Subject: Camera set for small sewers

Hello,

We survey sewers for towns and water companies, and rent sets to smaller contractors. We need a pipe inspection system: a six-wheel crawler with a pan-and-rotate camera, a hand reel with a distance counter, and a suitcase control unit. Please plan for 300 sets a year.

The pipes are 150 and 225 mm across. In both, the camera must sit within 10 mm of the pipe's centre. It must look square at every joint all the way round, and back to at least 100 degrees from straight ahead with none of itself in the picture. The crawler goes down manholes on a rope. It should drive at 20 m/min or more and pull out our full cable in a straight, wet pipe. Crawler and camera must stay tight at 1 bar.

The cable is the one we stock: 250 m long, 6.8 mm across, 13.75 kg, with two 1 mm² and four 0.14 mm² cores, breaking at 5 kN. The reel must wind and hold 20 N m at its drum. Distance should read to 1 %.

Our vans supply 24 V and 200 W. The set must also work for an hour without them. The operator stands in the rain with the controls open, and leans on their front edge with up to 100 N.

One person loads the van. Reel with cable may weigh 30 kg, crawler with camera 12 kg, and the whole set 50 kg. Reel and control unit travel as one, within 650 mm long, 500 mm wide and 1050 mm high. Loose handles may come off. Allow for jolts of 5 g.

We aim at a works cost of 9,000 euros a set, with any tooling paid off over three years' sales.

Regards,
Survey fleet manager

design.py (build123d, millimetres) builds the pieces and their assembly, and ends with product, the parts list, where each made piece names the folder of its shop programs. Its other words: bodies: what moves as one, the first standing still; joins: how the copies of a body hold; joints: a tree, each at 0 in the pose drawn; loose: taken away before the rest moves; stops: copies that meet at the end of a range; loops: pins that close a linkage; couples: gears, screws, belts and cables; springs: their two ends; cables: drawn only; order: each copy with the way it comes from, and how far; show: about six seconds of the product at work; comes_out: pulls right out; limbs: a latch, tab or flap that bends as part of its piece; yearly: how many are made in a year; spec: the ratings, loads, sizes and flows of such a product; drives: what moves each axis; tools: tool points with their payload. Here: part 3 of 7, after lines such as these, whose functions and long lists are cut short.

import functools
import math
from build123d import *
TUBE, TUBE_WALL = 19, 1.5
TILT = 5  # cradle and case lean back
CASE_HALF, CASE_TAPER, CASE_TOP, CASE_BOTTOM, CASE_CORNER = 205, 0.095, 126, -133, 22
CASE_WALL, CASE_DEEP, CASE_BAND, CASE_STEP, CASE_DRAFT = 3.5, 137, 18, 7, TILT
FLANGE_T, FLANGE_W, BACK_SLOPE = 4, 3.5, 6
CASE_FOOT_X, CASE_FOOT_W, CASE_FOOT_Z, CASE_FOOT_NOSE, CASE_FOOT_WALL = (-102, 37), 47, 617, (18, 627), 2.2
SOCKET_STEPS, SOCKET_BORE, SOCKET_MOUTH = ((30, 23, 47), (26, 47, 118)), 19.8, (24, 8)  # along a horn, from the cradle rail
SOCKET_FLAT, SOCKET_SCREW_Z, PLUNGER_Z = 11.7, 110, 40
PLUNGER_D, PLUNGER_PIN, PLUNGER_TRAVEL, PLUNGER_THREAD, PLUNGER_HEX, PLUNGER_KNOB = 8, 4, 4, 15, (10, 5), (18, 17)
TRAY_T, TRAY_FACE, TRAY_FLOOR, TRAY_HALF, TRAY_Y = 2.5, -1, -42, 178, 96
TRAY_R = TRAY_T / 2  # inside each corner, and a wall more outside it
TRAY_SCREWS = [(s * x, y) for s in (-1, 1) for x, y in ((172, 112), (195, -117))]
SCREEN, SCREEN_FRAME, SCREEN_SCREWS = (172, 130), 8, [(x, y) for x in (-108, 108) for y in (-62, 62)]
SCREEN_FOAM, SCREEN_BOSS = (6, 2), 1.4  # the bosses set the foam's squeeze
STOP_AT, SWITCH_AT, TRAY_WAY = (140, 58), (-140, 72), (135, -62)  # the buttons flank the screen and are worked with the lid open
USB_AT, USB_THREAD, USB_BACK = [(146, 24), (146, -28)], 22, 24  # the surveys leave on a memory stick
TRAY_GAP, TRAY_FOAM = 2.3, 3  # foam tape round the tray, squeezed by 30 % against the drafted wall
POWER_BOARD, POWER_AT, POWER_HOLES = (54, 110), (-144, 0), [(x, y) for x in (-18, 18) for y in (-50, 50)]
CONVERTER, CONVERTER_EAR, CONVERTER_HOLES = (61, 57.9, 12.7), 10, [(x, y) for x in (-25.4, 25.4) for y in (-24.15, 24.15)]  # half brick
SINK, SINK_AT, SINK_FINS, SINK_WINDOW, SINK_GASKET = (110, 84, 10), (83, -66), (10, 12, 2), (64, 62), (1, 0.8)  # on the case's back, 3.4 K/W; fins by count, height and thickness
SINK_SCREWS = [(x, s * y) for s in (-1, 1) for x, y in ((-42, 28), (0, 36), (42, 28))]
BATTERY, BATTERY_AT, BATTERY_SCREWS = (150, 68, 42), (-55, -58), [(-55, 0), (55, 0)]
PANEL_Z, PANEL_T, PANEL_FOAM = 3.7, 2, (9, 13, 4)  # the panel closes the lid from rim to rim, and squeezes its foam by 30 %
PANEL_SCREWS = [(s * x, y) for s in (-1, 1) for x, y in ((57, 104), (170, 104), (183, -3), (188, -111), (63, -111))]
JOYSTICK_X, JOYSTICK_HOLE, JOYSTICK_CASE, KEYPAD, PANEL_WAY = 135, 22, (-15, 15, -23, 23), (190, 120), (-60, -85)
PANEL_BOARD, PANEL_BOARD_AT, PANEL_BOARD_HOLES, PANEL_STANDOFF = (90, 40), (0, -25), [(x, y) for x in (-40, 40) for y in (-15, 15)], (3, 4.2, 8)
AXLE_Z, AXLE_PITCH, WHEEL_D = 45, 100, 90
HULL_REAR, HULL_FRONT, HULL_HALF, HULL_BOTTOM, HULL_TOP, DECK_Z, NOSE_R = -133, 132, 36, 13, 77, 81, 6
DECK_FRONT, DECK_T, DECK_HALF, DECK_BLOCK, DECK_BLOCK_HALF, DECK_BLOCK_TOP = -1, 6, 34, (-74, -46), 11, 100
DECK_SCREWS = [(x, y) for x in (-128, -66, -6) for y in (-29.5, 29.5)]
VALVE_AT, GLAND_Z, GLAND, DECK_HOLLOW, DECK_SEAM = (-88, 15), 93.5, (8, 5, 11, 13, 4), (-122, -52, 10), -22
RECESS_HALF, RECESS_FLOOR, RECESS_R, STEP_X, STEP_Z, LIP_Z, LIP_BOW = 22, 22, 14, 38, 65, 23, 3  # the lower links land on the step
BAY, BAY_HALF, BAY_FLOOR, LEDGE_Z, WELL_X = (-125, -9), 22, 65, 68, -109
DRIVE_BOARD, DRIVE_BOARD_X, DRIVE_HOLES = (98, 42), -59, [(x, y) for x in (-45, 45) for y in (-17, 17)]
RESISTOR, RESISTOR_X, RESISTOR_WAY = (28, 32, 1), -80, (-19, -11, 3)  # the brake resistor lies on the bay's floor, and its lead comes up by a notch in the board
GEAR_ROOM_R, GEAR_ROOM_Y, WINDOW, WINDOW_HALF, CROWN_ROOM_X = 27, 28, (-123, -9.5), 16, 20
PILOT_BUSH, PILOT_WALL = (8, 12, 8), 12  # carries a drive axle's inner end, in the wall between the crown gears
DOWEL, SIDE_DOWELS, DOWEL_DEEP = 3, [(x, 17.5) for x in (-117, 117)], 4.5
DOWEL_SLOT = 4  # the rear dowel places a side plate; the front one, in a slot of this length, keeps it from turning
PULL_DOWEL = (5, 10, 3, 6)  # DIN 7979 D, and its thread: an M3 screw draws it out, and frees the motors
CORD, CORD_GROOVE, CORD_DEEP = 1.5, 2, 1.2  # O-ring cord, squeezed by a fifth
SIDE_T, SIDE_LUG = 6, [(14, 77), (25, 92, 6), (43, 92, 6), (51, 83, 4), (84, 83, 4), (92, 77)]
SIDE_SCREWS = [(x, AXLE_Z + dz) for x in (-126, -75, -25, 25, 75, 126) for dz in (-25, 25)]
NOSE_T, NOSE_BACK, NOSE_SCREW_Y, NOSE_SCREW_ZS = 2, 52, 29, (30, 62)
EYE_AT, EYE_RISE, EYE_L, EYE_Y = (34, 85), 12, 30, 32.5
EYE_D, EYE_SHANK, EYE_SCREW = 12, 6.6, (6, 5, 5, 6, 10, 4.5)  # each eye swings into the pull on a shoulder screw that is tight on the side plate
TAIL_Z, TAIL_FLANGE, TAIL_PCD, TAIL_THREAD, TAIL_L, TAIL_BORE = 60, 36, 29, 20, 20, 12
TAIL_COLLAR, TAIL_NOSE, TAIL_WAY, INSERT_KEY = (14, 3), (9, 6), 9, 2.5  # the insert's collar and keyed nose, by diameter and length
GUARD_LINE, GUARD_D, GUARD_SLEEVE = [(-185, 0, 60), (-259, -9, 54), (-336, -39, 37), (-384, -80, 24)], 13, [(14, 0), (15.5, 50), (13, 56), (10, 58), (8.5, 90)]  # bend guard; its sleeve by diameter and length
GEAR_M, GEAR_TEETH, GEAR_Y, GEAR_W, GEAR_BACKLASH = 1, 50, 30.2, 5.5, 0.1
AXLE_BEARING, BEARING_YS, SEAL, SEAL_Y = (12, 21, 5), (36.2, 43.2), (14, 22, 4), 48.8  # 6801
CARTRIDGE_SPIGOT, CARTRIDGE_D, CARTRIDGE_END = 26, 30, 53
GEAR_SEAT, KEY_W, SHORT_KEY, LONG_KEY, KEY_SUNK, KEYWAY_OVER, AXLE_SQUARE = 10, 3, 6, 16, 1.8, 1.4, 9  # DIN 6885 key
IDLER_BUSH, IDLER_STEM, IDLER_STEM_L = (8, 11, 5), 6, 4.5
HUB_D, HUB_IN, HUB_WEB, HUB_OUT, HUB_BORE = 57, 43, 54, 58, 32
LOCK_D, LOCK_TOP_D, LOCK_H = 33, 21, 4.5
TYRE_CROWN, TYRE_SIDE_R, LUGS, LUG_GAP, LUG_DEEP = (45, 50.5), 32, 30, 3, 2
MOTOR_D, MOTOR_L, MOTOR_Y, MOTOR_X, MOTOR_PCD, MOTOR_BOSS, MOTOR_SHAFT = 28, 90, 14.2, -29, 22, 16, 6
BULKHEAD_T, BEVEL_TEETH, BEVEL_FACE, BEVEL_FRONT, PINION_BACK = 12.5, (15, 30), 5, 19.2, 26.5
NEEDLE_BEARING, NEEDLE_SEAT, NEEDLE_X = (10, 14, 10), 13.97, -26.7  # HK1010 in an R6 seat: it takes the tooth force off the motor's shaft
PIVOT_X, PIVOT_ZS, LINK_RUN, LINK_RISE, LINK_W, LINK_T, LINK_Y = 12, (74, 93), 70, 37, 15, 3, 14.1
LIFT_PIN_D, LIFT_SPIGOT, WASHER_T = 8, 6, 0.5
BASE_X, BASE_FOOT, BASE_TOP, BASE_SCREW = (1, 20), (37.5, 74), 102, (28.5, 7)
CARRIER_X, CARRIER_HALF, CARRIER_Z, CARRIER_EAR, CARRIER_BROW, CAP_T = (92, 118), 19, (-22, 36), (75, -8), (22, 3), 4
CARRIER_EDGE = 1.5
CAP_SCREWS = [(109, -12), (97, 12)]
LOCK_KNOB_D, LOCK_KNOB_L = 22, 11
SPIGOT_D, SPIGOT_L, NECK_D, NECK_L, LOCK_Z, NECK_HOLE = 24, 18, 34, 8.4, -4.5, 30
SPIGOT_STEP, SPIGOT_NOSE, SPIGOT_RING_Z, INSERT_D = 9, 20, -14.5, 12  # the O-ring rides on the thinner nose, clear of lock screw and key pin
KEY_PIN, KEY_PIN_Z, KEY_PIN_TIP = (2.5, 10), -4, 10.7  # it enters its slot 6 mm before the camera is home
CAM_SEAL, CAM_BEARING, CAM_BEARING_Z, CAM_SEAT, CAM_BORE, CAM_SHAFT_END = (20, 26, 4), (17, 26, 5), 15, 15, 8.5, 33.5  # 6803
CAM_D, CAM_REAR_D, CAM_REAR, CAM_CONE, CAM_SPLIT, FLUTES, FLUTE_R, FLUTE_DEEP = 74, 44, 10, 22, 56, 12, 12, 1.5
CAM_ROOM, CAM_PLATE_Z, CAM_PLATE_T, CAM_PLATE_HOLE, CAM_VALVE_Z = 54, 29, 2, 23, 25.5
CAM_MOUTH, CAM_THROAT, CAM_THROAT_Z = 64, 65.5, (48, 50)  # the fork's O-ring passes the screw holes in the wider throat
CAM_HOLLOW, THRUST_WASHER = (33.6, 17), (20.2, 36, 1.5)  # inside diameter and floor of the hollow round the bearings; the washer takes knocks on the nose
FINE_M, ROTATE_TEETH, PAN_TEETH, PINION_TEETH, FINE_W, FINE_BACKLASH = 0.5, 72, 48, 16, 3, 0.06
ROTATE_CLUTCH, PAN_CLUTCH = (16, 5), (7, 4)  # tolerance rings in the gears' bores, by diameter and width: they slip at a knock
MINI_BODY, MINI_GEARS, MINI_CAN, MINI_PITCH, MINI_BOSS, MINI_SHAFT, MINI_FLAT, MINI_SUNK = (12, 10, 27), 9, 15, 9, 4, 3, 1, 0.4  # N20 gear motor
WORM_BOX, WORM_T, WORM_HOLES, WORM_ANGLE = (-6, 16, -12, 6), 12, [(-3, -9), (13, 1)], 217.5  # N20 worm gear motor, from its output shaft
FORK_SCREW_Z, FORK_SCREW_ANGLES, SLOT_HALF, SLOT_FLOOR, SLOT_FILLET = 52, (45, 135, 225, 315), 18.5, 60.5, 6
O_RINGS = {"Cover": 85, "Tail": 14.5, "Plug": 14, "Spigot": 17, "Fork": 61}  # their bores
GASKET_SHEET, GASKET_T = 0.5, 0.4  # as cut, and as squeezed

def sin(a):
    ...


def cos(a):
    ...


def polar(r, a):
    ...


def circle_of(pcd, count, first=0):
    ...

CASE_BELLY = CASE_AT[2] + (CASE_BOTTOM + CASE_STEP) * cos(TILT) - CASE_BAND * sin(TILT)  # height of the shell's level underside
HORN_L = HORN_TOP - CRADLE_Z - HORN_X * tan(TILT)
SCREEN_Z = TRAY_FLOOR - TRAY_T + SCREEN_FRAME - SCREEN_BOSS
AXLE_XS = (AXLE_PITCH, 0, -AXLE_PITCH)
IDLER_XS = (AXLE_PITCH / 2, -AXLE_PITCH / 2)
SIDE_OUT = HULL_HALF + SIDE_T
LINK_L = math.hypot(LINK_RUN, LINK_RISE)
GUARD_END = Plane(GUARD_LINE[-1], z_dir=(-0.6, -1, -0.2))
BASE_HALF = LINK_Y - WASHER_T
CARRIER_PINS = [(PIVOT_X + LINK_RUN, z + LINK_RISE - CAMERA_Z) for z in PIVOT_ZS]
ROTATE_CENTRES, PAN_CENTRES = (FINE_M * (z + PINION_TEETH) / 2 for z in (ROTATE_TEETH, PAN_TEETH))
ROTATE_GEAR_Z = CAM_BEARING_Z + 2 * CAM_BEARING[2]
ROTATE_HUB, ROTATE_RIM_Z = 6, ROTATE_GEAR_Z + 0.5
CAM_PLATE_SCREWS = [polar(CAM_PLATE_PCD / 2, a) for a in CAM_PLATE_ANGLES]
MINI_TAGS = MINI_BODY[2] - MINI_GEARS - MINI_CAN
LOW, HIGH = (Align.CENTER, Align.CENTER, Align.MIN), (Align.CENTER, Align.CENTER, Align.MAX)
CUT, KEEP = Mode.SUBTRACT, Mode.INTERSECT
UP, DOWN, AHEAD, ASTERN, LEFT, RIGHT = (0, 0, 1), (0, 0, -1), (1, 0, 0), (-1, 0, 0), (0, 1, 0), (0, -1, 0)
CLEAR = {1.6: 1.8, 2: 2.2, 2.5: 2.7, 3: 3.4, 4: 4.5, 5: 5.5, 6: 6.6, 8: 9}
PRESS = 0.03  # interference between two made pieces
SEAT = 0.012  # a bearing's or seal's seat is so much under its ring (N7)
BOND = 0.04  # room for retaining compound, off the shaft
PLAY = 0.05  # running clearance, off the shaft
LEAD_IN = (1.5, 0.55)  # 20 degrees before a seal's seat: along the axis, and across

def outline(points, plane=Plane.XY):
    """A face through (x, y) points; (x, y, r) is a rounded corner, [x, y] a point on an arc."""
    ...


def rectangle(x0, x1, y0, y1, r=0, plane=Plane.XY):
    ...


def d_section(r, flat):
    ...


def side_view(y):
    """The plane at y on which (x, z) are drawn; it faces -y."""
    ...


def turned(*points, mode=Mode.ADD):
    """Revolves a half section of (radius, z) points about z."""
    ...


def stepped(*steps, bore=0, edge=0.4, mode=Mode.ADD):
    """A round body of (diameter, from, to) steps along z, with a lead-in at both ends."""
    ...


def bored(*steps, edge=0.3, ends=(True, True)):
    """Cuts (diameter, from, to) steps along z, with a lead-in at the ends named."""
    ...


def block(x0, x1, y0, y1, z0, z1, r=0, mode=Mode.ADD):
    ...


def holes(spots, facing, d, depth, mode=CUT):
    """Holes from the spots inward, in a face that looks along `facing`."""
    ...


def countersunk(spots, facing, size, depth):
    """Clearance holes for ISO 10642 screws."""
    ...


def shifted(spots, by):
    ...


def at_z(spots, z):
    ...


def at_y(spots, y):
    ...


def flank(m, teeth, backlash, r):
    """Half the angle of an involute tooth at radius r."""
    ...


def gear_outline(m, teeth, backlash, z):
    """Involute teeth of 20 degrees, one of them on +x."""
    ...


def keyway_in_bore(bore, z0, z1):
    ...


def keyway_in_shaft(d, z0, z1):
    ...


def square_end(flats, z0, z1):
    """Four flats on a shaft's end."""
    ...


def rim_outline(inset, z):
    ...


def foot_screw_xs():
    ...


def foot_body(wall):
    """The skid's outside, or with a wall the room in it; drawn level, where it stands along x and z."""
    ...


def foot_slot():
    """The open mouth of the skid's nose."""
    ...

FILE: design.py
def make_horn_socket():
    """Stands through the shell's floor, where it is bonded, and is screwed to the shell's back. The horn's end carries it."""
    (mouth, flare), low, top = SOCKET_MOUTH, SOCKET_STEPS[0][1], SOCKET_STEPS[1][2]
    with BuildPart() as socket:
        stepped(*SOCKET_STEPS, edge=0.8)
        turned((0, low), (mouth / 2, low), (SOCKET_BORE / 2, low + flare), (SOCKET_BORE / 2, HORN_L), (0, HORN_L), mode=CUT)
        block(-TUBE, -SOCKET_FLAT, -TUBE, TUBE, 2 * SOCKET_SCREW_Z - top, top, mode=CUT)
        holes([(-SOCKET_FLAT, 0, SOCKET_SCREW_Z)], ASTERN, 5, 13)
        holes([(-TUBE, 0, PLUNGER_Z)], ASTERN, PLUNGER_D, TUBE)
    return socket.part


def foot_moulding():
    """Hollow skid under the shell."""
    with BuildPart() as foot:
        add(foot_body(0) - foot_body(CASE_FOOT_WALL) - foot_slot())
        holes([((CRADLE * Pos(0, 0, SOCKET_STEPS[0][1] + 3)).position.X, 0, CASE_FOOT_Z)], DOWN, SOCKET_STEPS[0][0] + 1, 8)
        with Locations(*[(x, 0, CASE_BELLY) for x in foot_screw_xs()]):
            Cone(4, 3, CASE_BELLY - CASE_FOOT_Z - 1, align=HIGH)
            Cone(1.05, 1.2, 12, align=HIGH, mode=CUT)
        with Locations(*[(x, 0, CASE_FOOT_Z) for x in foot_screw_xs()]):
            Cone(2.4, 1.8, CASE_BELLY - CASE_FOOT_Z - 14, align=LOW, mode=CUT)  # the bosses are cored from below
    return foot.part


def foot_drilling():
    """The way for the plunger: (place, facing, diameter, depth)."""
    return tuple((CRADLE * Pos(-TUBE, 0, PLUNGER_Z)).position), (-cos(TILT), 0, -sin(TILT)), CLEAR[PLUNGER_D], 5


def make_case_foot():
    at, facing, d, depth = foot_drilling()
    with BuildPart() as foot:
        add(foot_moulding())
        holes([at], facing, d, depth)
    return foot.part


@functools.cache
def tray_body(wall):
    """The screen tray with all that lies in front of it; with a wall, that alone."""
    well = lambda inset, z: outline([(s * (TRAY_HALF - CASE_TAPER * y - inset), y - math.copysign(inset, y), 14 - wall) for s, y in ((-1, -TRAY_Y), (1, -TRAY_Y), (1, TRAY_Y), (-1, TRAY_Y))], Plane.XY.offset(z))
    frame = lambda grow, z: rectangle(-SCREEN[0] / 2 - 32 - grow, SCREEN[0] / 2 + 32 + grow, -SCREEN[1] / 2 - 17 - grow, SCREEN[1] / 2 + 17 + grow, 6 + wall, Plane.XY.offset(z))
    floor, flange = TRAY_FLOOR - TRAY_T + wall, TRAY_FACE - TRAY_T + wall
    with BuildPart() as body:
        loft([well(wall + 5, floor), well(wall, flange)], ruled=True)
        loft([frame(wall + 1, floor), frame(wall, floor + SCREEN_FRAME)], ruled=True, mode=CUT)
        extrude(rim_outline(FLANGE_W + CASE_WALL + TRAY_GAP, flange), TRAY_T)
        ledge, underside = body.faces().filter_by(Plane.XY).sort_by(Axis.Z)[1:3]
        fillet(ledge.edges() + underside.inner_wires()[0].edges(), TRAY_R + wall)
        fillet(body.faces().sort_by(Axis.Z)[0].edges(), TRAY_R + TRAY_T - wall)
    return body.part


def make_screen_tray():
    with BuildPart() as tray:
        add(tray_body(0))
        add(tray_body(TRAY_T), mode=CUT)
        block(-SCREEN[0] / 2, SCREEN[0] / 2, -SCREEN[1] / 2, SCREEN[1] / 2, TRAY_FLOOR, TRAY_FACE, 2, CUT)
        with Locations(*at_z(SCREEN_SCREWS, SCREEN_Z)):
            Cone(4.3, 4.5, SCREEN_BOSS, align=LOW)
        for spots, d in ((TRAY_SCREWS, 3.2), (SCREEN_SCREWS, CLEAR[4]), ([STOP_AT, SWITCH_AT], 16.2), (USB_AT, USB_THREAD + 0.2), ([TRAY_WAY], 10), (shifted(POWER_HOLES, POWER_AT), CLEAR[3])):
            holes(at_z(spots, TRAY_FACE), UP, d, TRAY_FACE - TRAY_FLOOR + TRAY_T)
    return tray.part


def make_tray_seal():
    with BuildPart() as seal:
        for thick, mode in ((TRAY_FOAM, Mode.ADD), (0, CUT)):
            extrude(rim_outline(FLANGE_W + CASE_WALL + TRAY_GAP - thick, TRAY_FACE - TRAY_T), TRAY_T, mode=mode)
    return seal.part


def make_screen_seal():
    with BuildPart() as seal:
        for grow, mode in ((1 + SCREEN_FOAM[0], Mode.ADD), (1, CUT)):
            block(-SCREEN[0] / 2 - grow, SCREEN[0] / 2 + grow, -SCREEN[1] / 2 - grow, SCREEN[1] / 2 + grow, -SCREEN_FOAM[1], 0, 2 + grow, mode)
    return seal.part


def sink_profile():
    """Across the fins, in (X, Z); the face that the converter lies on is at Z = 0."""
    (wide, _, base), (count, high, thick) = SINK, SINK_FINS
    xs = [k * (wide - thick) / (count - 1) - wide / 2 for k in range(count)]
    comb = [p for x in xs for p in ((x, -base), (x, -base - high), (x + thick, -base - high), (x + thick, -base))]
    return [(-wide / 2, 0), *comb[1:-1], (wide / 2, 0)]


def make_heat_sink():
    with BuildPart() as sink:
        extrude(outline(sink_profile(), Plane.XZ), SINK[1] / 2, both=True)
        holes(at_z(SINK_SCREWS + CONVERTER_HOLES, 0), UP, 3, 8)
    return sink.part


def make_sink_gasket():
    with BuildPart() as gasket:
        for (wide, high, *_), mode in ((SINK, Mode.ADD), (SINK_WINDOW, CUT)):
            block(-wide / 2, wide / 2, -high / 2, high / 2, 0, SINK_GASKET[0], 3, mode)
        holes(at_z(SINK_SCREWS, SINK_GASKET[0]), UP, CLEAR[3], SINK_GASKET[0])
    return gasket.part


def make_converter():
    """Its base plate lies on z = 0."""
    with BuildPart() as converter:
        block(-CONVERTER[0] / 2, CONVERTER[0] / 2, -CONVERTER[1] / 2, CONVERTER[1] / 2, 0, CONVERTER[2], 3)
        holes(at_z(CONVERTER_HOLES, CONVERTER[2]), UP, 7, CONVERTER[2] - CONVERTER_EAR)
        holes(at_z(CONVERTER_HOLES, CONVERTER[2]), UP, CLEAR[3], CONVERTER[2])
    return converter.part


def make_panel_computer():
    """Open-frame panel computer; its glass lies on z = 0."""
    with BuildPart() as computer:
        block(-115, 115, -75, 75, -10, 0, 3)
        block(-85, 85, -65, 65, -38, -10, 3)
        holes(at_z(SCREEN_SCREWS, 0), UP, 4, 8)
    return computer.part


def make_battery():
    with BuildPart() as battery:
        block(-BATTERY[0] / 2, BATTERY[0] / 2, -BATTERY[1] / 2, BATTERY[1] / 2, 0, BATTERY[2], 8)
        holes(at_z(BATTERY_SCREWS, 0), DOWN, 4, 8)
    return battery.part


def make_stop_button():
    with BuildPart() as button:
        turned((0, -32), (7.5, -32), (7.5, -9.5), (8, -9.5), (8, 0), (10, 0), (10, 5), (6.5, 5), (6.5, 13), (15, 13, 1.5), (15, 27, 7), (0, 27))
    return button.part


def make_main_switch():
    with BuildPart() as switch:
        stepped((15, -26, -9.5), (16, -9.5, 0), (18, 0, 1.8), (12, 1.8, 3))
    return switch.part


def make_usb_socket():
    """Sealed panel socket for a USB type A plug, with its screw cap on."""
    with BuildPart() as socket:
        stepped((USB_THREAD - 3, -USB_BACK, -10), (USB_THREAD, -10, 0), (USB_THREAD + 5, 0, 2), (USB_THREAD, 2, 2.5), (USB_THREAD + 3, 2.5, 8))
        with Locations((0, 0, 2.5)):
            with PolarLocations(USB_THREAD / 2 + 2.5, 12):
                Cylinder(1.8, 5.5, align=LOW, mode=CUT)
    return socket.part


def make_jack():
    with BuildPart() as jack:
        stepped((6.5, -13, -8), (8, -8, 0), (10, 0, 2), edge=0)
        holes([(0, 0, 2)], UP, 5.6, 9)
    return jack.part


def make_power_board():
    with BuildPart() as board:
        block(-POWER_BOARD[0] / 2 - 1, POWER_BOARD[0] / 2 + 1, -POWER_BOARD[1] / 2 - 1, POWER_BOARD[1] / 2 + 1, 0, 1.6)
        holes(at_z(POWER_HOLES, 1.6), UP, 3.2, 1.6)
    return board.part


def joystick_spots():
    return [(x + dx, dy) for x in (-JOYSTICK_X, JOYSTICK_X) for dx, dy in circle_of(38, 2, 90)]


def make_control_panel():
    with BuildPart() as panel:
        extrude(rim_outline(PANEL_FOAM[0], 0), PANEL_T)
        block(-10, 10, -KEYPAD[1] / 2 + 6, -KEYPAD[1] / 2 + 10, 0, PANEL_T, 1, CUT)  # the keypad's tail, under its adhesive
        for spots, d in ((PANEL_SCREWS, 3.2), ([(-JOYSTICK_X, 0), (JOYSTICK_X, 0)], JOYSTICK_HOLE), (joystick_spots(), CLEAR[3]), ([PANEL_WAY], 10),
                         (shifted(PANEL_BOARD_HOLES, PANEL_BOARD_AT), PANEL_STANDOFF[1])):
            holes(at_z(spots, PANEL_T), UP, d, PANEL_T)
    return panel.part


def make_panel_board():
    with BuildPart() as board:
        block(-PANEL_BOARD[0] / 2, PANEL_BOARD[0] / 2, -PANEL_BOARD[1] / 2, PANEL_BOARD[1] / 2, 0, 1.6, 2)
        holes(at_z(PANEL_BOARD_HOLES, 1.6), UP, 3.2, 1.6)
    return board.part


def make_grommet(bore, hole, wall):
    with BuildPart() as grommet:
        stepped((hole + 2, -2, 0), (hole, 0, wall), (hole + 2, wall, wall + 2), bore=bore, edge=0.6)
    return grommet.part


def make_keypad():
    with BuildPart() as keypad:
        block(-KEYPAD[0] / 2, KEYPAD[0] / 2, -KEYPAD[1] / 2, KEYPAD[1] / 2, 0, 1.2, 5)
        with Locations((0, 0, 1.2)):
            with GridLocations(22, 22, 8, 5):
                Box(16, 16, 0.8, align=LOW)
    return keypad.part


def make_joystick():
    """Its case lies behind the panel, below z = 0."""
    with BuildPart() as stick:
        block(*JOYSTICK_CASE, -16, 0, 4)
        turned((0, 0), (10.5, 0), (10.5, 5), (4, 16), (4, 22), (8, 26), (9, 36, 4), (0, 36))
        holes(at_z(circle_of(38, 2, 90), 0), UP, 3, 7)
    return stick.part


def make_joystick_gasket():
    with BuildPart() as gasket:
        block(*JOYSTICK_CASE, 0, GASKET_SHEET, 4)
        for spots, d in (([(0, 0)], JOYSTICK_HOLE), (circle_of(38, 2, 90), 3.2)):
            holes(at_z(spots, GASKET_SHEET), UP, d, GASKET_SHEET)
    return gasket.part


# ---- Crawler
def gear_room(grow):
    """Outline, in (X, Z), of the room for one side's gears, grown all round."""
    r, half, blend = GEAR_ROOM_R + grow, WINDOW_HALF + grow, 6 - grow
    rise = WINDOW_HALF + 6
    run = math.sqrt((GEAR_ROOM_R + 6) ** 2 - rise**2)
    lean = math.degrees(math.atan2(rise, run))
    xs = sorted(AXLE_XS + IDLER_XS)
    upper = []
    for a, b in zip(xs, xs[1:]):
        upper += [(a + r * cos(lean), r * sin(lean)), [a + run - blend * cos(45 + lean / 2), rise - blend * sin(45 + lean / 2)], (a + run, half),
                  (b - run, half), [b - run + blend * cos(45 + lean / 2), rise - blend * sin(45 + lean / 2)], (b - r * cos(lean), r * sin(lean)), [b, r]]
    upper[-1] = [xs[-1] + r, 0]
    return [type(p)((way * p[0], AXLE_Z + way * p[1])) for way in (1, -1) for p in upper]


def deck_groove(grow):
    return (BAY[0] - grow, BAY[1] + grow, -BAY_HALF - grow, BAY_HALF + grow, 5 + grow)


def tail_spots(x):
    return [(x, y, TAIL_Z + z) for y, z in circle_of(TAIL_PCD, 4, 45)]


def nose_spots(x, sides=(-1, 1)):
    return [(x, s * NOSE_SCREW_Y, z) for s in sides for z in NOSE_SCREW_ZS]


BULKHEAD_SCREWS = [(MOTOR_X + BULKHEAD_T / 2, k * MOTOR_Y) for k in (-1, 0, 1)]
BULKHEAD_DOWELS = [(MOTOR_X + BULKHEAD_T / 2, s * MOTOR_Y / 2) for s in (-1, 1)]
BASE_SCREWS = [(BASE_SCREW[0], s * BASE_SCREW[1]) for s in (-1, 1)]
DRIVE_SPOTS = [(DRIVE_BOARD_X + x, y) for x, y in DRIVE_HOLES]


def make_hull():
    with BuildPart() as hull:
        extrude(outline([(HULL_REAR, HULL_BOTTOM, 3), (HULL_FRONT + NOSE_T, HULL_BOTTOM, 3), (HULL_FRONT + NOSE_T, LIP_Z - 1), (HULL_FRONT, LIP_Z - 1), (HULL_FRONT, HULL_TOP, NOSE_R),
                         (DECK_FRONT, HULL_TOP), (DECK_FRONT, DECK_Z), (HULL_REAR, DECK_Z)], side_view(HULL_HALF)), 2 * HULL_HALF)
        # the nose recess that the camera carrier sinks into, and the step for the lift
        block(STEP_X, HULL_FRONT + 30, -RECESS_HALF, RECESS_HALF, RECESS_FLOOR, DECK_Z, RECESS_R, CUT)
        block(DECK_FRONT + 1, STEP_X + 30, -RECESS_HALF, RECESS_HALF, STEP_Z, DECK_Z, 6, CUT)
        lip = HULL_FRONT + NOSE_T
        extrude(outline([(lip, -RECESS_HALF), [lip - LIP_BOW, 0], (lip, RECESS_HALF)]), LIP_Z, mode=CUT)
        holes(at_z(BASE_SCREWS, STEP_Z), UP, 5, 10)
        holes(nose_spots(HULL_FRONT), AHEAD, 3, 6.5)
        # gear rooms, their seal grooves, and the window for the motors
        for s in (-1, 1):
            face = side_view(s * HULL_HALF)
            extrude(outline(gear_room(0), face), HULL_HALF - GEAR_ROOM_Y, (0, -s, 0), mode=CUT)
            extrude(outline(gear_room(1.2 + CORD_GROOVE), face) - outline(gear_room(1.2), face), CORD_DEEP, (0, -s, 0), mode=CUT)
            extrude(rectangle(WINDOW[0], CROWN_ROOM_X, AXLE_Z - WINDOW_HALF, AXLE_Z + WINDOW_HALF, 7, face), HULL_HALF - PILOT_WALL, (0, -s, 0), mode=CUT)
            holes(at_y(SIDE_SCREWS, s * HULL_HALF), (0, s, 0), 3, 6.5)
            holes(at_y(SIDE_DOWELS, s * HULL_HALF), (0, s, 0), DOWEL - SEAT, DOWEL_DEEP)
        holes([(0, PILOT_WALL, AXLE_Z)], LEFT, PILOT_BUSH[1] - SEAT, 2 * PILOT_WALL)
        extrude(rectangle(*WINDOW, AXLE_Z - WINDOW_HALF, AXLE_Z + WINDOW_HALF, 7, side_view(HULL_HALF)), 2 * HULL_HALF, mode=CUT)
        # board bay with its ledges, seal groove and the well for the leads
        block(*BAY, -BAY_HALF, BAY_HALF, LEDGE_Z, DECK_Z, 5, CUT)
        block(DRIVE_SPOTS[0][0] + 4, DRIVE_SPOTS[-1][0] - 4, -BAY_HALF, BAY_HALF, BAY_FLOOR, LEDGE_Z, 5, CUT)
        block(BAY[0], WELL_X, -BAY_HALF, BAY_HALF, AXLE_Z + 8, LEDGE_Z, 5, CUT)
        extrude(rectangle(*deck_groove(1.2 + CORD_GROOVE), Plane.XY.offset(DECK_Z)) - rectangle(*deck_groove(1.2), Plane.XY.offset(DECK_Z)), CORD_DEEP, DOWN, mode=CUT)
        holes(at_z(DRIVE_SPOTS, LEDGE_Z), UP, 2.5, 6)
        for spots, d in ((BULKHEAD_SCREWS, CLEAR[4]), (BULKHEAD_DOWELS, PULL_DOWEL[0] - SEAT), ([(RESISTOR_X, 0)], 2.5)):
            holes(at_z(spots, BAY_FLOOR), UP, d, BAY_FLOOR - AXLE_Z - WINDOW_HALF)
        holes(at_z(DECK_SCREWS, DECK_Z), UP, 3, 7)
        # seat of the tail socket
        holes([(HULL_REAR, 0, TAIL_Z)], ASTERN, TAIL_WAY, BAY[0] - HULL_REAR + 4)
        holes(tail_spots(HULL_REAR), ASTERN, 3, 6.5)
    return hull.part


def cord_along(points, plane):
    with BuildPart() as cord:
        line = outline(points, plane).outer_wire()
        sweep(Face(Wire.make_circle(CORD / 2, Plane(line @ 0, z_dir=line % 0))), line)
    return cord.part


def make_side_seal():
    return cord_along(gear_room(1.2 + CORD_GROOVE / 2), Plane.XZ)


def make_deck_seal():
    x0, x1, y0, y1, r = deck_groove(1.2 + CORD_GROOVE / 2)
    return cord_along([(x0, y0, r), (x1, y0, r), (x1, y1, r), (x0, y1, r)], Plane.XY)


@functools.cache
def dowel_slot():
    with BuildSketch(side_view(HULL_HALF)) as slot, Locations(SIDE_DOWELS[1]):
        SlotOverall(DOWEL_SLOT, DOWEL + 0.02)
    return slot.sketch.face()

def make_left_side_plate():
    edge = [(HULL_REAR, HULL_BOTTOM, 3), (HULL_FRONT + NOSE_T, HULL_BOTTOM, 3), (HULL_FRONT + NOSE_T, HULL_TOP, 4), *[(*p[:2], p[2] if len(p) > 2 else 6) for p in SIDE_LUG[::-1]], (HULL_REAR, HULL_TOP, 3)]
    with BuildPart() as plate:
        extrude(outline(edge, side_view(SIDE_OUT)), SIDE_T)
        holes([(x, SIDE_OUT, AXLE_Z) for x in AXLE_XS], LEFT, CARTRIDGE_SPIGOT, SIDE_T)
        holes([(x, HULL_HALF, AXLE_Z) for x in IDLER_XS], RIGHT, IDLER_STEM, IDLER_STEM_L)
        holes(at_y(SIDE_DOWELS[:1], HULL_HALF), RIGHT, DOWEL + 0.02, DOWEL_DEEP)
        extrude(dowel_slot(), DOWEL_DEEP, LEFT, mode=CUT)
        holes(at_y([EYE_AT], SIDE_OUT), LEFT, EYE_SCREW[2], SIDE_T)
        countersunk(at_y(SIDE_SCREWS, SIDE_OUT), LEFT, 3, SIDE_T)
    return plate.part


def make_right_side_plate():
    with BuildPart() as plate:
        add(mirror(make_left_side_plate(), Plane.XZ, mode=Mode.PRIVATE))
    return plate.part


def make_nose_cover():
    half, front, top = (HULL_HALF - RECESS_HALF) / 2 - 0.2, HULL_FRONT + NOSE_T, HULL_TOP + NOSE_T
    with BuildPart() as cover:
        extrude(outline([(HULL_FRONT, LIP_Z), (front, LIP_Z), (front, top, NOSE_R + NOSE_T), (NOSE_BACK, top), (NOSE_BACK, HULL_TOP), (HULL_FRONT, HULL_TOP, NOSE_R)], side_view(half)), 2 * half)
        holes([(front, 0, z) for z in NOSE_SCREW_ZS], AHEAD, CLEAR[3], NOSE_T)
    return cover.part


def make_deck_cover():
    top = DECK_Z + DECK_T
    with BuildPart() as cover:
        block(HULL_REAR, DECK_FRONT, -DECK_HALF, DECK_HALF, DECK_Z, top, 3)
        chamfer(cover.faces().sort_by(Axis.Z)[-1].edges(), 0.8)
        block(HULL_REAR, DECK_FRONT, DECK_SEAM - 0.5, DECK_SEAM + 0.5, top - 0.5, top, mode=CUT)
        block(*DECK_BLOCK, -DECK_BLOCK_HALF, DECK_BLOCK_HALF, top, DECK_BLOCK_TOP, 3)
        block(*DECK_HOLLOW[:2], -DECK_HOLLOW[2], DECK_HOLLOW[2], DECK_Z, DECK_Z + 2, 5, CUT)  # room for the leads above their plugs
        block(DECK_BLOCK[0] + 3, DECK_BLOCK[1] - 6, -5, 5, DECK_Z, DECK_BLOCK_TOP - 2.5, 4, CUT)  # the camera lead rises here
        holes([(DECK_BLOCK[1], 0, GLAND_Z)], AHEAD, 8, 12)
        holes(at_z([VALVE_AT], top), UP, 6, DECK_T)
        countersunk(at_z(DECK_SCREWS, top), UP, 3, DECK_T)
    return cover.part


def make_tail_socket():
    """z points astern from the hull's end. The thread is M20 x 1.5."""
    with BuildPart() as socket:
        stepped((TAIL_FLANGE, 0, 4), (TAIL_THREAD - 2.4, 4, 7), (TAIL_THREAD, 7, TAIL_L), edge=0.8)
        chamfer(socket.edges().filter_by(GeomType.CIRCLE).group_by(SortBy.RADIUS)[-1].sort_by(Axis.Z)[-1], 0.4)
        bored((TAIL_BORE + 5.6, 0, CORD_DEEP), (TAIL_COLLAR[0], CORD_DEEP, TAIL_COLLAR[1]), (TAIL_BORE, TAIL_COLLAR[1], TAIL_L), ends=(False, True))
        holes(at_z(circle_of(TAIL_PCD, 4, 45), 4), UP, CLEAR[3], 4)
    return socket.part


def make_tail_insert():
    """Its collar is trapped between socket and hull; the rib on its nose keys the plug before the contacts meet."""
    (collar, step), (nose, proud) = TAIL_COLLAR, TAIL_NOSE
    with BuildPart() as insert:
        stepped((collar - PLAY, 0, step), (TAIL_BORE - PLAY, step, TAIL_L), (nose, TAIL_L, TAIL_L + proud))
        holes([(0, nose / 2, TAIL_L + proud - 0.5)], UP, INSERT_KEY - 0.5, proud, Mode.ADD)
    return insert.part


def make_tether_plug():
    """The nut draws the O-ring in its floor onto the socket's end face."""
    (nose, proud), ring = TAIL_NOSE, O_RINGS["Plug"]
    with BuildPart() as plug:
        stepped((27, 8, 34), (24, 34, 52), edge=1.2)
        holes([(0, 0, 8)], DOWN, TAIL_THREAD, TAIL_L - 8)
        stepped((ring + CORD + CORD_GROOVE, TAIL_L, TAIL_L + CORD_DEEP), bore=ring + CORD - CORD_GROOVE, edge=0, mode=CUT)
        holes([(0, 0, TAIL_L)], DOWN, nose + 0.2, proud + 0.2)
        holes([(0, nose / 2, TAIL_L)], DOWN, INSERT_KEY - 0.3, proud)
    return plug.part


def make_bend_guard():
    """Moulded on the tether behind its plug; it droops to the floor."""
    line = Edge.make_spline([Vector(p) for p in GUARD_LINE], [Vector(ASTERN), GUARD_END.z_dir])
    with BuildPart() as guard:
        sweep(Face(Wire.make_circle(GUARD_D / 2, Plane(GUARD_LINE[0], z_dir=ASTERN))), line)
        revolve(outline([(0, -1), *[(d / 2, z - 1) for d, z in GUARD_SLEEVE], (0, GUARD_SLEEVE[-1][1] - 1)], Plane(GUARD_END.origin, x_dir=GUARD_END.x_dir, z_dir=-GUARD_END.y_dir)), Axis(GUARD_END.origin, GUARD_END.z_dir))
    return guard.part


def make_loop_eye():
    """Swaged eye of the lowering loop; the rope leaves along +x."""
    inner, outer = HULL_HALF - EYE_Y - EYE_SCREW[1] + 0.2, HULL_HALF - EYE_Y - 0.2
    with BuildPart() as eye:
        stepped((EYE_D, inner, outer))
        block(0, EYE_D, -EYE_SHANK / 2 - 0.2, EYE_SHANK / 2 + 0.2, inner, outer - 0.2)
        holes([(EYE_L, 0, 0)], AHEAD, EYE_SHANK, EYE_L - EYE_D / 2 - 2, Mode.ADD)
        bored((EYE_SCREW[0] + 0.2, inner, outer))
    return eye.part


# The wheel drive's round pieces: z is the distance from the crawler's middle
def make_bearing_cartridge():
    inner, outer = BEARING_YS
    with BuildPart() as cartridge:
        stepped((CARTRIDGE_SPIGOT - BOND, HULL_HALF, SIDE_OUT), (CARTRIDGE_D, SIDE_OUT, CARTRIDGE_END))
        bored((AXLE_BEARING[1] - SEAT, HULL_HALF, inner + AXLE_BEARING[2]), (18, inner + AXLE_BEARING[2], outer), (AXLE_BEARING[1] - SEAT, outer, SEAL_Y), (SEAL[1] - SEAT, SEAL_Y, CARTRIDGE_END))
    return cartridge.part


def axle(clip, key, inner_end):
    """clip: where the outer face of its circlip lies; key: its key's length; inner_end: the steps before the circlip. A cone leads the seal onto its hard, ground land."""
    collar, end = BEARING_YS[1] + AXLE_BEARING[2], HUB_OUT - 0.4
    with BuildPart() as shaft:
        stepped(*inner_end, (9.6, clip - 1.1, clip), (GEAR_SEAT - 0.02, clip, BEARING_YS[0] + 0.2), (AXLE_BEARING[0], BEARING_YS[0] + 0.2, collar),
                (SEAL[0], collar, CARTRIDGE_END - 0.1), (SEAL[0] - 1, HUB_WEB, HUB_WEB), (11.5, HUB_WEB, end), edge=0.3)
        square_end(AXLE_SQUARE - PLAY, HUB_WEB, end)
        keyway_in_shaft(GEAR_SEAT, BEARING_YS[0] - key - 0.3, BEARING_YS[0])
        holes([(0, 0, end)], UP, 6, 14)
    return shaft.part


def make_stub_axle():
    return axle(GEAR_Y, SHORT_KEY, [(GEAR_SEAT - 0.02, GEAR_Y - 1.8, GEAR_Y - 1.1)])


def make_drive_axle():
    return axle(BEVEL_FRONT, LONG_KEY, [(PILOT_BUSH[0] - PLAY, PILOT_WALL - PILOT_BUSH[2], BEVEL_FRONT - 3), (GEAR_SEAT - 0.02, BEVEL_FRONT - 3, BEVEL_FRONT - 1.1)])


def make_axle_gear():
    with BuildPart() as gear:
        extrude(gear_outline(GEAR_M, GEAR_TEETH, GEAR_BACKLASH, GEAR_Y), GEAR_W)
        stepped((14, GEAR_Y + GEAR_W, BEARING_YS[0]), edge=0)
        bored((GEAR_SEAT, GEAR_Y, BEARING_YS[0]))
        keyway_in_bore(GEAR_SEAT, GEAR_Y, BEARING_YS[0])
    return gear.part


def make_idler_gear():
    with BuildPart() as gear:
        extrude(gear_outline(GEAR_M, GEAR_TEETH, GEAR_BACKLASH, GEAR_Y), GEAR_W)
        bored((IDLER_BUSH[1] - SEAT, GEAR_Y, GEAR_Y + GEAR_W))
    return gear.part


def make_idler_pin():
    with BuildPart() as pin:
        stepped((13, GEAR_Y - 1.6, GEAR_Y - 0.1), (IDLER_BUSH[0] - PLAY, GEAR_Y - 0.1, HULL_HALF), (IDLER_STEM + PRESS, HULL_HALF, HULL_HALF + IDLER_STEM_L - 0.5), edge=0.3)
    return pin.part


def bevel_teeth(teeth, mate, front, back, hub):
    """Straight bevel gear of module 1 with its cone's apex at the origin and a tooth on +x; its hub runs from front to back."""
    cone, far = math.degrees(math.atan2(teeth, mate)), GEAR_M * math.hypot(teeth, mate) / 2
    virtual = teeth / cos(cone)
    pitch, near = GEAR_M * virtual / 2, 1 - BEVEL_FACE / far
    on_cone = lambda h, k=1: (k * (far * sin(cone) + h * cos(cone)), k * (far * cos(cone) - h * sin(cone)))
    heights = [GEAR_M * h for h in (-1.25, -0.5, 0, 0.45, 0.9)]

    def section(z):
        points = []
        for k in range(teeth):
            for way in (-1, 1):
                for h in heights[::-way]:
                    r, at = on_cone(h)
                    points.append(polar(r * z / at, 360 * k / teeth + way * flank(GEAR_M, virtual, 3 * GEAR_BACKLASH, pitch + h) / cos(cone)))
        return outline(points, Plane.XY.offset(z))

    low, high = on_cone(GEAR_M, near)[1] - 0.1, on_cone(-1.6 * GEAR_M)[1]
    loft([section(low), section(high)], ruled=True)
    turned((0, front), (on_cone(-1.6 * GEAR_M, near)[0] - 0.2, front), on_cone(-1.3 * GEAR_M, near), on_cone(GEAR_M, near), on_cone(GEAR_M), on_cone(-1.5 * GEAR_M), (0, on_cone(-1.5 * GEAR_M)[1]), mode=KEEP)
    stepped((hub, high - 1, back), edge=0)


def make_crown_gear():
    with BuildPart() as gear:
        bevel_teeth(BEVEL_TEETH[1], BEVEL_TEETH[0], BEVEL_FRONT - MOTOR_Y, GEAR_Y - MOTOR_Y, 20)
        bored((GEAR_SEAT, 0, GEAR_Y - MOTOR_Y), ends=(False, True))
        keyway_in_bore(GEAR_SEAT, 0, GEAR_Y - MOTOR_Y)
    return gear.part


def make_bevel_pinion():
    """Its hub is the needle bearing's inner race, and its bore has the flat of the motor's shaft."""
    with BuildPart() as gear:
        bevel_teeth(*BEVEL_TEETH, 11, PINION_BACK, NEEDLE_BEARING[0])
        extrude(outline(d_section((MOTOR_SHAFT + BOND) / 2, (MOTOR_SHAFT + BOND) / 2 - 0.5), Plane.XY.rotated((0, 0, 90))), PINION_BACK, mode=CUT)
    return gear.part


def make_drive_motor():
    with BuildPart() as motor:
        stepped((MOTOR_D - 3, -MOTOR_L, 10 - MOTOR_L), (MOTOR_D - 0.4, 10 - MOTOR_L, -33), (MOTOR_D, -33, 0), (MOTOR_BOSS, 0, 2))  # encoder, motor, gearbox, boss
        holes(at_z(circle_of(MOTOR_PCD, 4, 45), 0), UP, 3, 5)
        holes([(0, 0, 2)], UP, MOTOR_SHAFT + 0.1, 10)
    return motor.part


def make_drive_motor_shaft():
    with BuildPart() as shaft:
        stepped((MOTOR_SHAFT, -8, 16))
        block(-5, 5, MOTOR_SHAFT / 2 - 0.5, 5, 2.4, 16, mode=CUT)
    return shaft.part


def motor_spots(x, sides=(1, -1)):
    return [(x, s * MOTOR_Y + y, AXLE_Z + z) for s in sides for y, z in circle_of(MOTOR_PCD, 4, 45)]


def make_motor_bulkhead():
    face, top = MOTOR_X + BULKHEAD_T, AXLE_Z + WINDOW_HALF
    with BuildPart() as bulkhead:
        block(MOTOR_X, face, 0.5 - GEAR_ROOM_Y, GEAR_ROOM_Y - 0.5, AXLE_Z - WINDOW_HALF + 0.2, top)
        holes([(face, s * MOTOR_Y, AXLE_Z) for s in (-1, 1)], AHEAD, NEEDLE_SEAT, BULKHEAD_T)
        holes([(MOTOR_X, s * MOTOR_Y, AXLE_Z) for s in (-1, 1)], ASTERN, MOTOR_BOSS + PLAY, NEEDLE_X - MOTOR_X)
        countersunk(motor_spots(face), AHEAD, 3, BULKHEAD_T)
        holes(at_z(BULKHEAD_SCREWS, top), UP, 4, 8.1)
        holes(at_z(BULKHEAD_DOWELS, top), UP, PULL_DOWEL[0] + 0.02, DOWEL_DEEP)
    return bulkhead.part


def make_wheel_hub():
    with BuildPart() as hub:
        stepped((HUB_D, HUB_IN, HUB_OUT), edge=0.5)
        bored((HUB_BORE, HUB_IN, HUB_WEB), edge=0.5, ends=(True, False))
        block(-AXLE_SQUARE / 2, AXLE_SQUARE / 2, -AXLE_SQUARE / 2, AXLE_SQUARE / 2, HUB_WEB, HUB_OUT, mode=CUT)
    return hub.part


def make_tyre():
    r, (inner, outer), face = WHEEL_D / 2, TYRE_CROWN, HUB_OUT - 0.5
    slope = (r - TYRE_SIDE_R) / (face - outer)
    with BuildPart() as tyre:
        turned((HUB_D / 2, HUB_IN + 0.5), (r - 3, HUB_IN + 0.5), (r, inner), (r, outer), (TYRE_SIDE_R, face), (HUB_D / 2, face))
        groove = outline([(r - LUG_DEEP, HUB_IN), (r + 1, HUB_IN), (r + 1, HUB_OUT), (TYRE_SIDE_R + 0.5, HUB_OUT), (TYRE_SIDE_R + 1.5, face - 1.5 / slope - 1.2), (r - LUG_DEEP, outer - 0.6)], side_view(LUG_GAP / 2))
        with PolarLocations(0, LUGS, 180 / LUGS + 90):
            add(Solid.extrude(groove, (0, -LUG_GAP, 0)), mode=CUT)
    return tyre.part


def make_wheel_lock():
    with BuildPart() as lock:
        turned((0, 0), (LOCK_D / 2, 0), (LOCK_D / 2, 1), (LOCK_TOP_D / 2, LOCK_H), (0, LOCK_H))
        countersunk([(0, 0, LOCK_H)], UP, 6, LOCK_H)
    return lock.part


def make_drive_board():
    with BuildPart() as board:
        block(-DRIVE_BOARD[0] / 2, DRIVE_BOARD[0] / 2, -DRIVE_BOARD[1] / 2, DRIVE_BOARD[1] / 2, 0, 1.6, 4)
        block(*RESISTOR_WAY[:2], DRIVE_BOARD[1] / 2 - RESISTOR_WAY[2], DRIVE_BOARD[1], 0, 1.6, 1, CUT)
        holes(at_z(DRIVE_HOLES, 1.6), UP, 2.7, 1.6)
    return board.part


def make_slab(long, wide, high):
    with BuildPart() as slab:
        block(-long / 2, long / 2, -wide / 2, wide / 2, 0, high, 0.5)
    return slab.part


def make_brake_resistor():
    with BuildPart() as resistor:
        block(-RESISTOR[0] / 2, RESISTOR[0] / 2, -RESISTOR[1] / 2, RESISTOR[1] / 2, 0, RESISTOR[2], 1)
        holes([(0, 0, RESISTOR[2])], UP, CLEAR[2.5], RESISTOR[2])
    return resistor.part


# ---- Lift
def make_lift_base():
    (rear, front), (toe, foot) = BASE_X, BASE_FOOT
    with BuildPart() as base:
        extrude(outline([(rear, STEP_Z), (toe, STEP_Z), (toe, foot), (front, foot, 4), (front, BASE_TOP, 10), (rear, BASE_TOP, 8)], side_view(BASE_HALF)), 2 * BASE_HALF)
        for at, d in (((PIVOT_X, PIVOT_ZS[0]), LIFT_PIN_D), ((PIVOT_X, PIVOT_ZS[1]), LIFT_SPIGOT + PLAY)):
            holes(at_y([at], BASE_HALF), LEFT, d, 2 * BASE_HALF)
        holes(at_z(BASE_SCREWS, foot), UP, CLEAR[5], foot - STEP_Z)
    return base.part


def make_lift_link():
    with BuildPart() as link:
        with BuildSketch():
            with Locations((LINK_L / 2, 0)):
                SlotCenterToCenter(LINK_L, LINK_W)
        extrude(amount=LINK_T)
        holes([(0, 0, LINK_T), (LINK_L, 0, LINK_T)], UP, LIFT_SPIGOT + PLAY, LINK_T)
    return link.part


def make_lift_pin():
    end = LINK_Y + LINK_T - 0.2
    with BuildPart() as pin:
        stepped((LIFT_SPIGOT, -end, -LINK_Y), (LIFT_PIN_D - PLAY, -LINK_Y, LINK_Y), (LIFT_SPIGOT, LINK_Y, end), edge=0.2)
        for s in (-1, 1):
            holes([(0, 0, s * end)], (0, 0, s), 4, 11)
    return pin.part


def make_lock_bolt():
    """Upper rear pivot, pressed into its link; the knob on its M5 end squeezes links, washers and base together."""
    grip = 2 * (LINK_Y + LINK_T)
    with BuildPart() as bolt:
        stepped((5, -grip - LOCK_KNOB_L, -grip - 1.5), (3.8, -grip - 1.5, 1 - grip), (LIFT_SPIGOT, 1 - grip, -LINK_T - 0.5), (LIFT_SPIGOT + PLAY + PRESS, -LINK_T, 0), (10, 0, 2.5), edge=0.6)
    return bolt.part


def make_lock_knob():
    with BuildPart() as knob:
        stepped((12, 0, 2), (LOCK_KNOB_D, 2, LOCK_KNOB_L), edge=0.8)
        with Locations((0, 0, 2)):
            with PolarLocations(LOCK_KNOB_D / 2 + 3, 8):
                Cylinder(4.2, LOCK_KNOB_L - 2, align=LOW, mode=CUT)
        holes([(0, 0, LOCK_KNOB_L)], UP, 5, LOCK_KNOB_L)
    return knob.part


def make_carrier():
    """Drawn along the crawler, with z = 0 on the camera's axis."""
    (rear, front), (under, top), (tail, ear), (brow, set_back), half = CARRIER_X, CARRIER_Z, CARRIER_EAR, CARRIER_BROW, LINK_Y - 0.1
    with BuildPart() as carrier:
        extrude(outline([(rear, under), (front, under, 2), (front, brow), (front - set_back, brow + set_back, 6), (front - set_back, top - 2), (front - set_back - 2, top), (rear, top)], side_view(CARRIER_HALF)), 2 * CARRIER_HALF)
        extrude(outline([(tail, ear, 3), (rear, ear, 0), (rear, top + 3), (tail, top + 3, 6)], side_view(half)), 2 * half)
        holes(at_y(CARRIER_PINS, half), LEFT, LIFT_PIN_D, 2 * half)
        for s in (-1, 1):
            extrude(outline([(front - CARRIER_EDGE, s * CARRIER_HALF), (front, s * CARRIER_HALF), (front, s * (CARRIER_HALF - CARRIER_EDGE))]), top, both=True, mode=CUT)
        (along, across), step, wide, nose = LEAD_IN, front - SPIGOT_STEP - 0.3, SPIGOT_D / 2, SPIGOT_NOSE / 2
        revolve(outline([(front, 0), (front, wide + across), (front - along, wide), (step, wide), (step, nose + across), (step - along, nose), (front - SPIGOT_L - 0.5, nose), (front - SPIGOT_L - 0.5, 0)]), Axis.X, mode=CUT)
        holes([(front, 0, 0)], AHEAD, INSERT_D, SPIGOT_L + 8)
        holes([(front, 0, INSERT_D / 2)], AHEAD, INSERT_KEY, SPIGOT_L + 8)
        holes([(front + KEY_PIN_Z, 0, under)], DOWN, KEY_PIN[0] - SEAT, -under)
        holes([(tail, 0, 0)], ASTERN, 8, 10)
        holes([(tail, 0, 0)], ASTERN, 5, front - tail)
        holes([(front + LOCK_Z, CARRIER_HALF, 0)], LEFT, 5, CARRIER_HALF)
        holes(at_z(CAP_SCREWS, top), UP, 3, 8)
    return carrier.part


def make_carrier_cap():
    """Blanks the seat of the extra lamp."""
    with BuildPart() as cap:
        block(CARRIER_X[0] + 0.2, CARRIER_X[1] - CARRIER_BROW[1] - 1, -CARRIER_HALF, CARRIER_HALF, 0, CAP_T, 2)
        chamfer(cap.faces().sort_by(Axis.Z)[-1].edges(), 0.8)
        countersunk(at_z(CAP_SCREWS, CAP_T), UP, 3, CAP_T)
    return cap.part


# ---- Camera
def make_camera_shaft():
    seat_end, nose, ring = ROTATE_GEAR_Z + ROTATE_HUB, SPIGOT_NOSE - PLAY, (SPIGOT_RING_Z - CORD_GROOVE / 2, SPIGOT_RING_Z + CORD_GROOVE / 2)
    with BuildPart() as shaft:
        stepped((nose, -SPIGOT_L, ring[0]), (SPIGOT_NOSE - 2 * CORD_DEEP, *ring), (nose, ring[1], -SPIGOT_STEP), (SPIGOT_D - 1, -SPIGOT_STEP, -SPIGOT_STEP), (SPIGOT_D - PLAY, 0.5 - SPIGOT_STEP, 0), (NECK_D, 0, NECK_L),
                (CAM_SEAL[0], NECK_L, CAM_BEARING_Z - LEAD_IN[0]), (CAM_SEAL[0] - 2 * LEAD_IN[1], CAM_BEARING_Z, CAM_BEARING_Z), (CAM_BEARING[0], CAM_BEARING_Z, ROTATE_GEAR_Z - 0.2),
                (CAM_SEAT, ROTATE_GEAR_Z - 0.2, seat_end), (14.3, seat_end, seat_end + 1.1), (CAM_SEAT, seat_end + 1.1, CAM_SHAFT_END), edge=0.6)
        bored((INSERT_D, -SPIGOT_L, 6 - SPIGOT_L), (CAM_BORE, 6 - SPIGOT_L, CAM_SHAFT_END))
        holes([(0, INSERT_D / 2, -SPIGOT_L)], DOWN, INSERT_KEY, 6)
        block(SPIGOT_D / 2 - 1.5, SPIGOT_D, -10, 10, LOCK_Z - 2.7, LOCK_Z + 2.7, mode=CUT)  # the lock screw's tip stands in this recess
        extrude(rectangle(-KEY_W / 2, KEY_W / 2, -SPIGOT_STEP - KEY_W, KEY_PIN_Z + 2, KEY_W / 2, side_view(0.4 - KEY_PIN_TIP)), SPIGOT_D / 2, mode=CUT)  # the key pin's slot
        holes([(*polar(NECK_D / 2, NECK_HOLE), NECK_L / 2)], (*polar(1, NECK_HOLE), 0), 3, 3)
    return shaft.part


def make_camera_insert(length):
    """Contact insert; its rib clocks it in its seat."""
    with BuildPart() as insert:
        stepped((INSERT_D - PLAY, 0, length))
        holes([(0, INSERT_D / 2, length - 0.4)], UP, INSERT_KEY - 0.1, length - 0.8, Mode.ADD)
    return insert.part


def fork_screw_planes(r=CAM_D / 2 - FLUTE_DEEP):
    return [((*polar(r, a), FORK_SCREW_Z), (*polar(1, a), 0)) for a in FORK_SCREW_ANGLES]


def make_camera_housing():
    with BuildPart() as housing:
        turned((0, CAM_REAR), (CAM_REAR_D / 2, CAM_REAR), (CAM_D / 2, CAM_CONE, 4), (CAM_D / 2, CAM_SPLIT - 1), (CAM_D / 2 - 1, CAM_SPLIT), (0, CAM_SPLIT))
        bored((CAM_SEAL[1] - SEAT, CAM_REAR, CAM_REAR + CAM_SEAL[2]), (CAM_SEAL[0] + 3, CAM_REAR + CAM_SEAL[2], CAM_BEARING_Z), (CAM_BEARING[1] - SEAT, CAM_BEARING_Z, ROTATE_GEAR_Z),
              (CAM_ROOM, ROTATE_GEAR_Z, CAM_PLATE_Z), (CAM_MOUTH, CAM_PLATE_Z, CAM_THROAT_Z[0]), (CAM_THROAT, CAM_THROAT_Z[1], CAM_SPLIT), edge=0.5)
        with Locations((0, 0, CAM_REAR)):
            with PolarLocations(CAM_D / 2 - FLUTE_DEEP + FLUTE_R, FLUTES, 180 / FLUTES):
                Cylinder(FLUTE_R, CAM_SPLIT - CAM_REAR, align=LOW, mode=CUT)
        stepped((CAM_ROOM - 0.4, CAM_HOLLOW[1], CAM_PLATE_Z), bore=CAM_HOLLOW[0], edge=0, mode=CUT)
        holes([(-y, x, CAM_PLATE_Z) for x, y in CAM_PLATE_SCREWS], UP, 2.5, 8)
        for at, facing in fork_screw_planes():
            countersunk([at], facing, 2.5, 5)
        holes([(0, -CAM_D / 2, CAM_VALVE_Z)], RIGHT, 9, 1.5)  # fill valve, underneath
        holes([(0, -CAM_D / 2, CAM_VALVE_Z)], RIGHT, 5, (CAM_D - CAM_ROOM) / 2 + 1)
    return housing.part


def make_rotate_gear():
    end = ROTATE_GEAR_Z + ROTATE_HUB
    with BuildPart() as gear:
        extrude(gear_outline(FINE_M, ROTATE_TEETH, FINE_BACKLASH, ROTATE_RIM_Z), FINE_W)
        stepped((19.8, ROTATE_GEAR_Z, end), edge=0)
        bored((ROTATE_CLUTCH[0], ROTATE_GEAR_Z, end))
    return gear.part


def make_fine_pinion():
    with BuildPart() as pinion:
        extrude(gear_outline(FINE_M, PINION_TEETH, FINE_BACKLASH, 0), FINE_W)
        extrude(outline(d_section(MINI_SHAFT / 2 + 0.02, MINI_FLAT + 0.02)), FINE_W, mode=CUT)
    return pinion.part


def mini_can(at, along, across):
    """An N20 motor's can, with its two flats, its rear bearing and its solder tags."""
    (wide, thick, _), plane = MINI_BODY, Plane(at, x_dir=across, z_dir=along)
    bow = math.sqrt(wide**2 - thick**2) / 2
    extrude(outline([(bow, -thick / 2), [wide / 2, 0], (bow, thick / 2), (-bow, thick / 2), [-wide / 2, 0], (-bow, -thick / 2)], plane), MINI_CAN)
    with Locations(plane.offset(MINI_CAN)):
        Cylinder(2.5, 1, align=LOW)
        with GridLocations(8, 0, 2, 1):
            Box(0.4, 1.8, MINI_TAGS, align=LOW)


def make_rotate_motor():
    wide, thick, _ = MINI_BODY
    with BuildPart() as motor:
        block(-wide / 2, wide / 2, -thick / 2, thick / 2, -MINI_GEARS, 0)
        mini_can((0, 0, -MINI_GEARS), DOWN, AHEAD)
        stepped((MINI_BOSS, 0, 0.8), edge=0)
        holes(at_z(circle_of(MINI_PITCH, 2), 0), UP, 1.6, 2.5)
        holes([(0, 0, 1)], UP, MINI_SHAFT + 0.1, 6)
    return motor.part


def make_pan_motor():
    """Its shaft stands square to the motor, which lies along x."""
    with BuildPart() as motor:
        block(*WORM_BOX, -WORM_T, 0)
        mini_can((WORM_BOX[1], WORM_BOX[2] + MINI_BODY[0] / 2, -WORM_T / 2), AHEAD, LEFT)
        stepped((MINI_BOSS, 0, 0.8), edge=0)
        holes(at_z(WORM_HOLES, 0), UP, 2, 3.5)
        holes([(0, 0, 1)], UP, MINI_SHAFT + 0.1, 6)
    return motor.part


def make_mini_motor_shaft(length):
    with BuildPart() as shaft:
        stepped((MINI_SHAFT, -5, length), edge=0.2)
        block(MINI_FLAT, MINI_SHAFT, -MINI_SHAFT, MINI_SHAFT, 1, length, mode=CUT)
    return shaft.part


def mini_spots():
    return [(ROTATE_CENTRES + x, y) for x, y in circle_of(MINI_PITCH, 2, 90)]
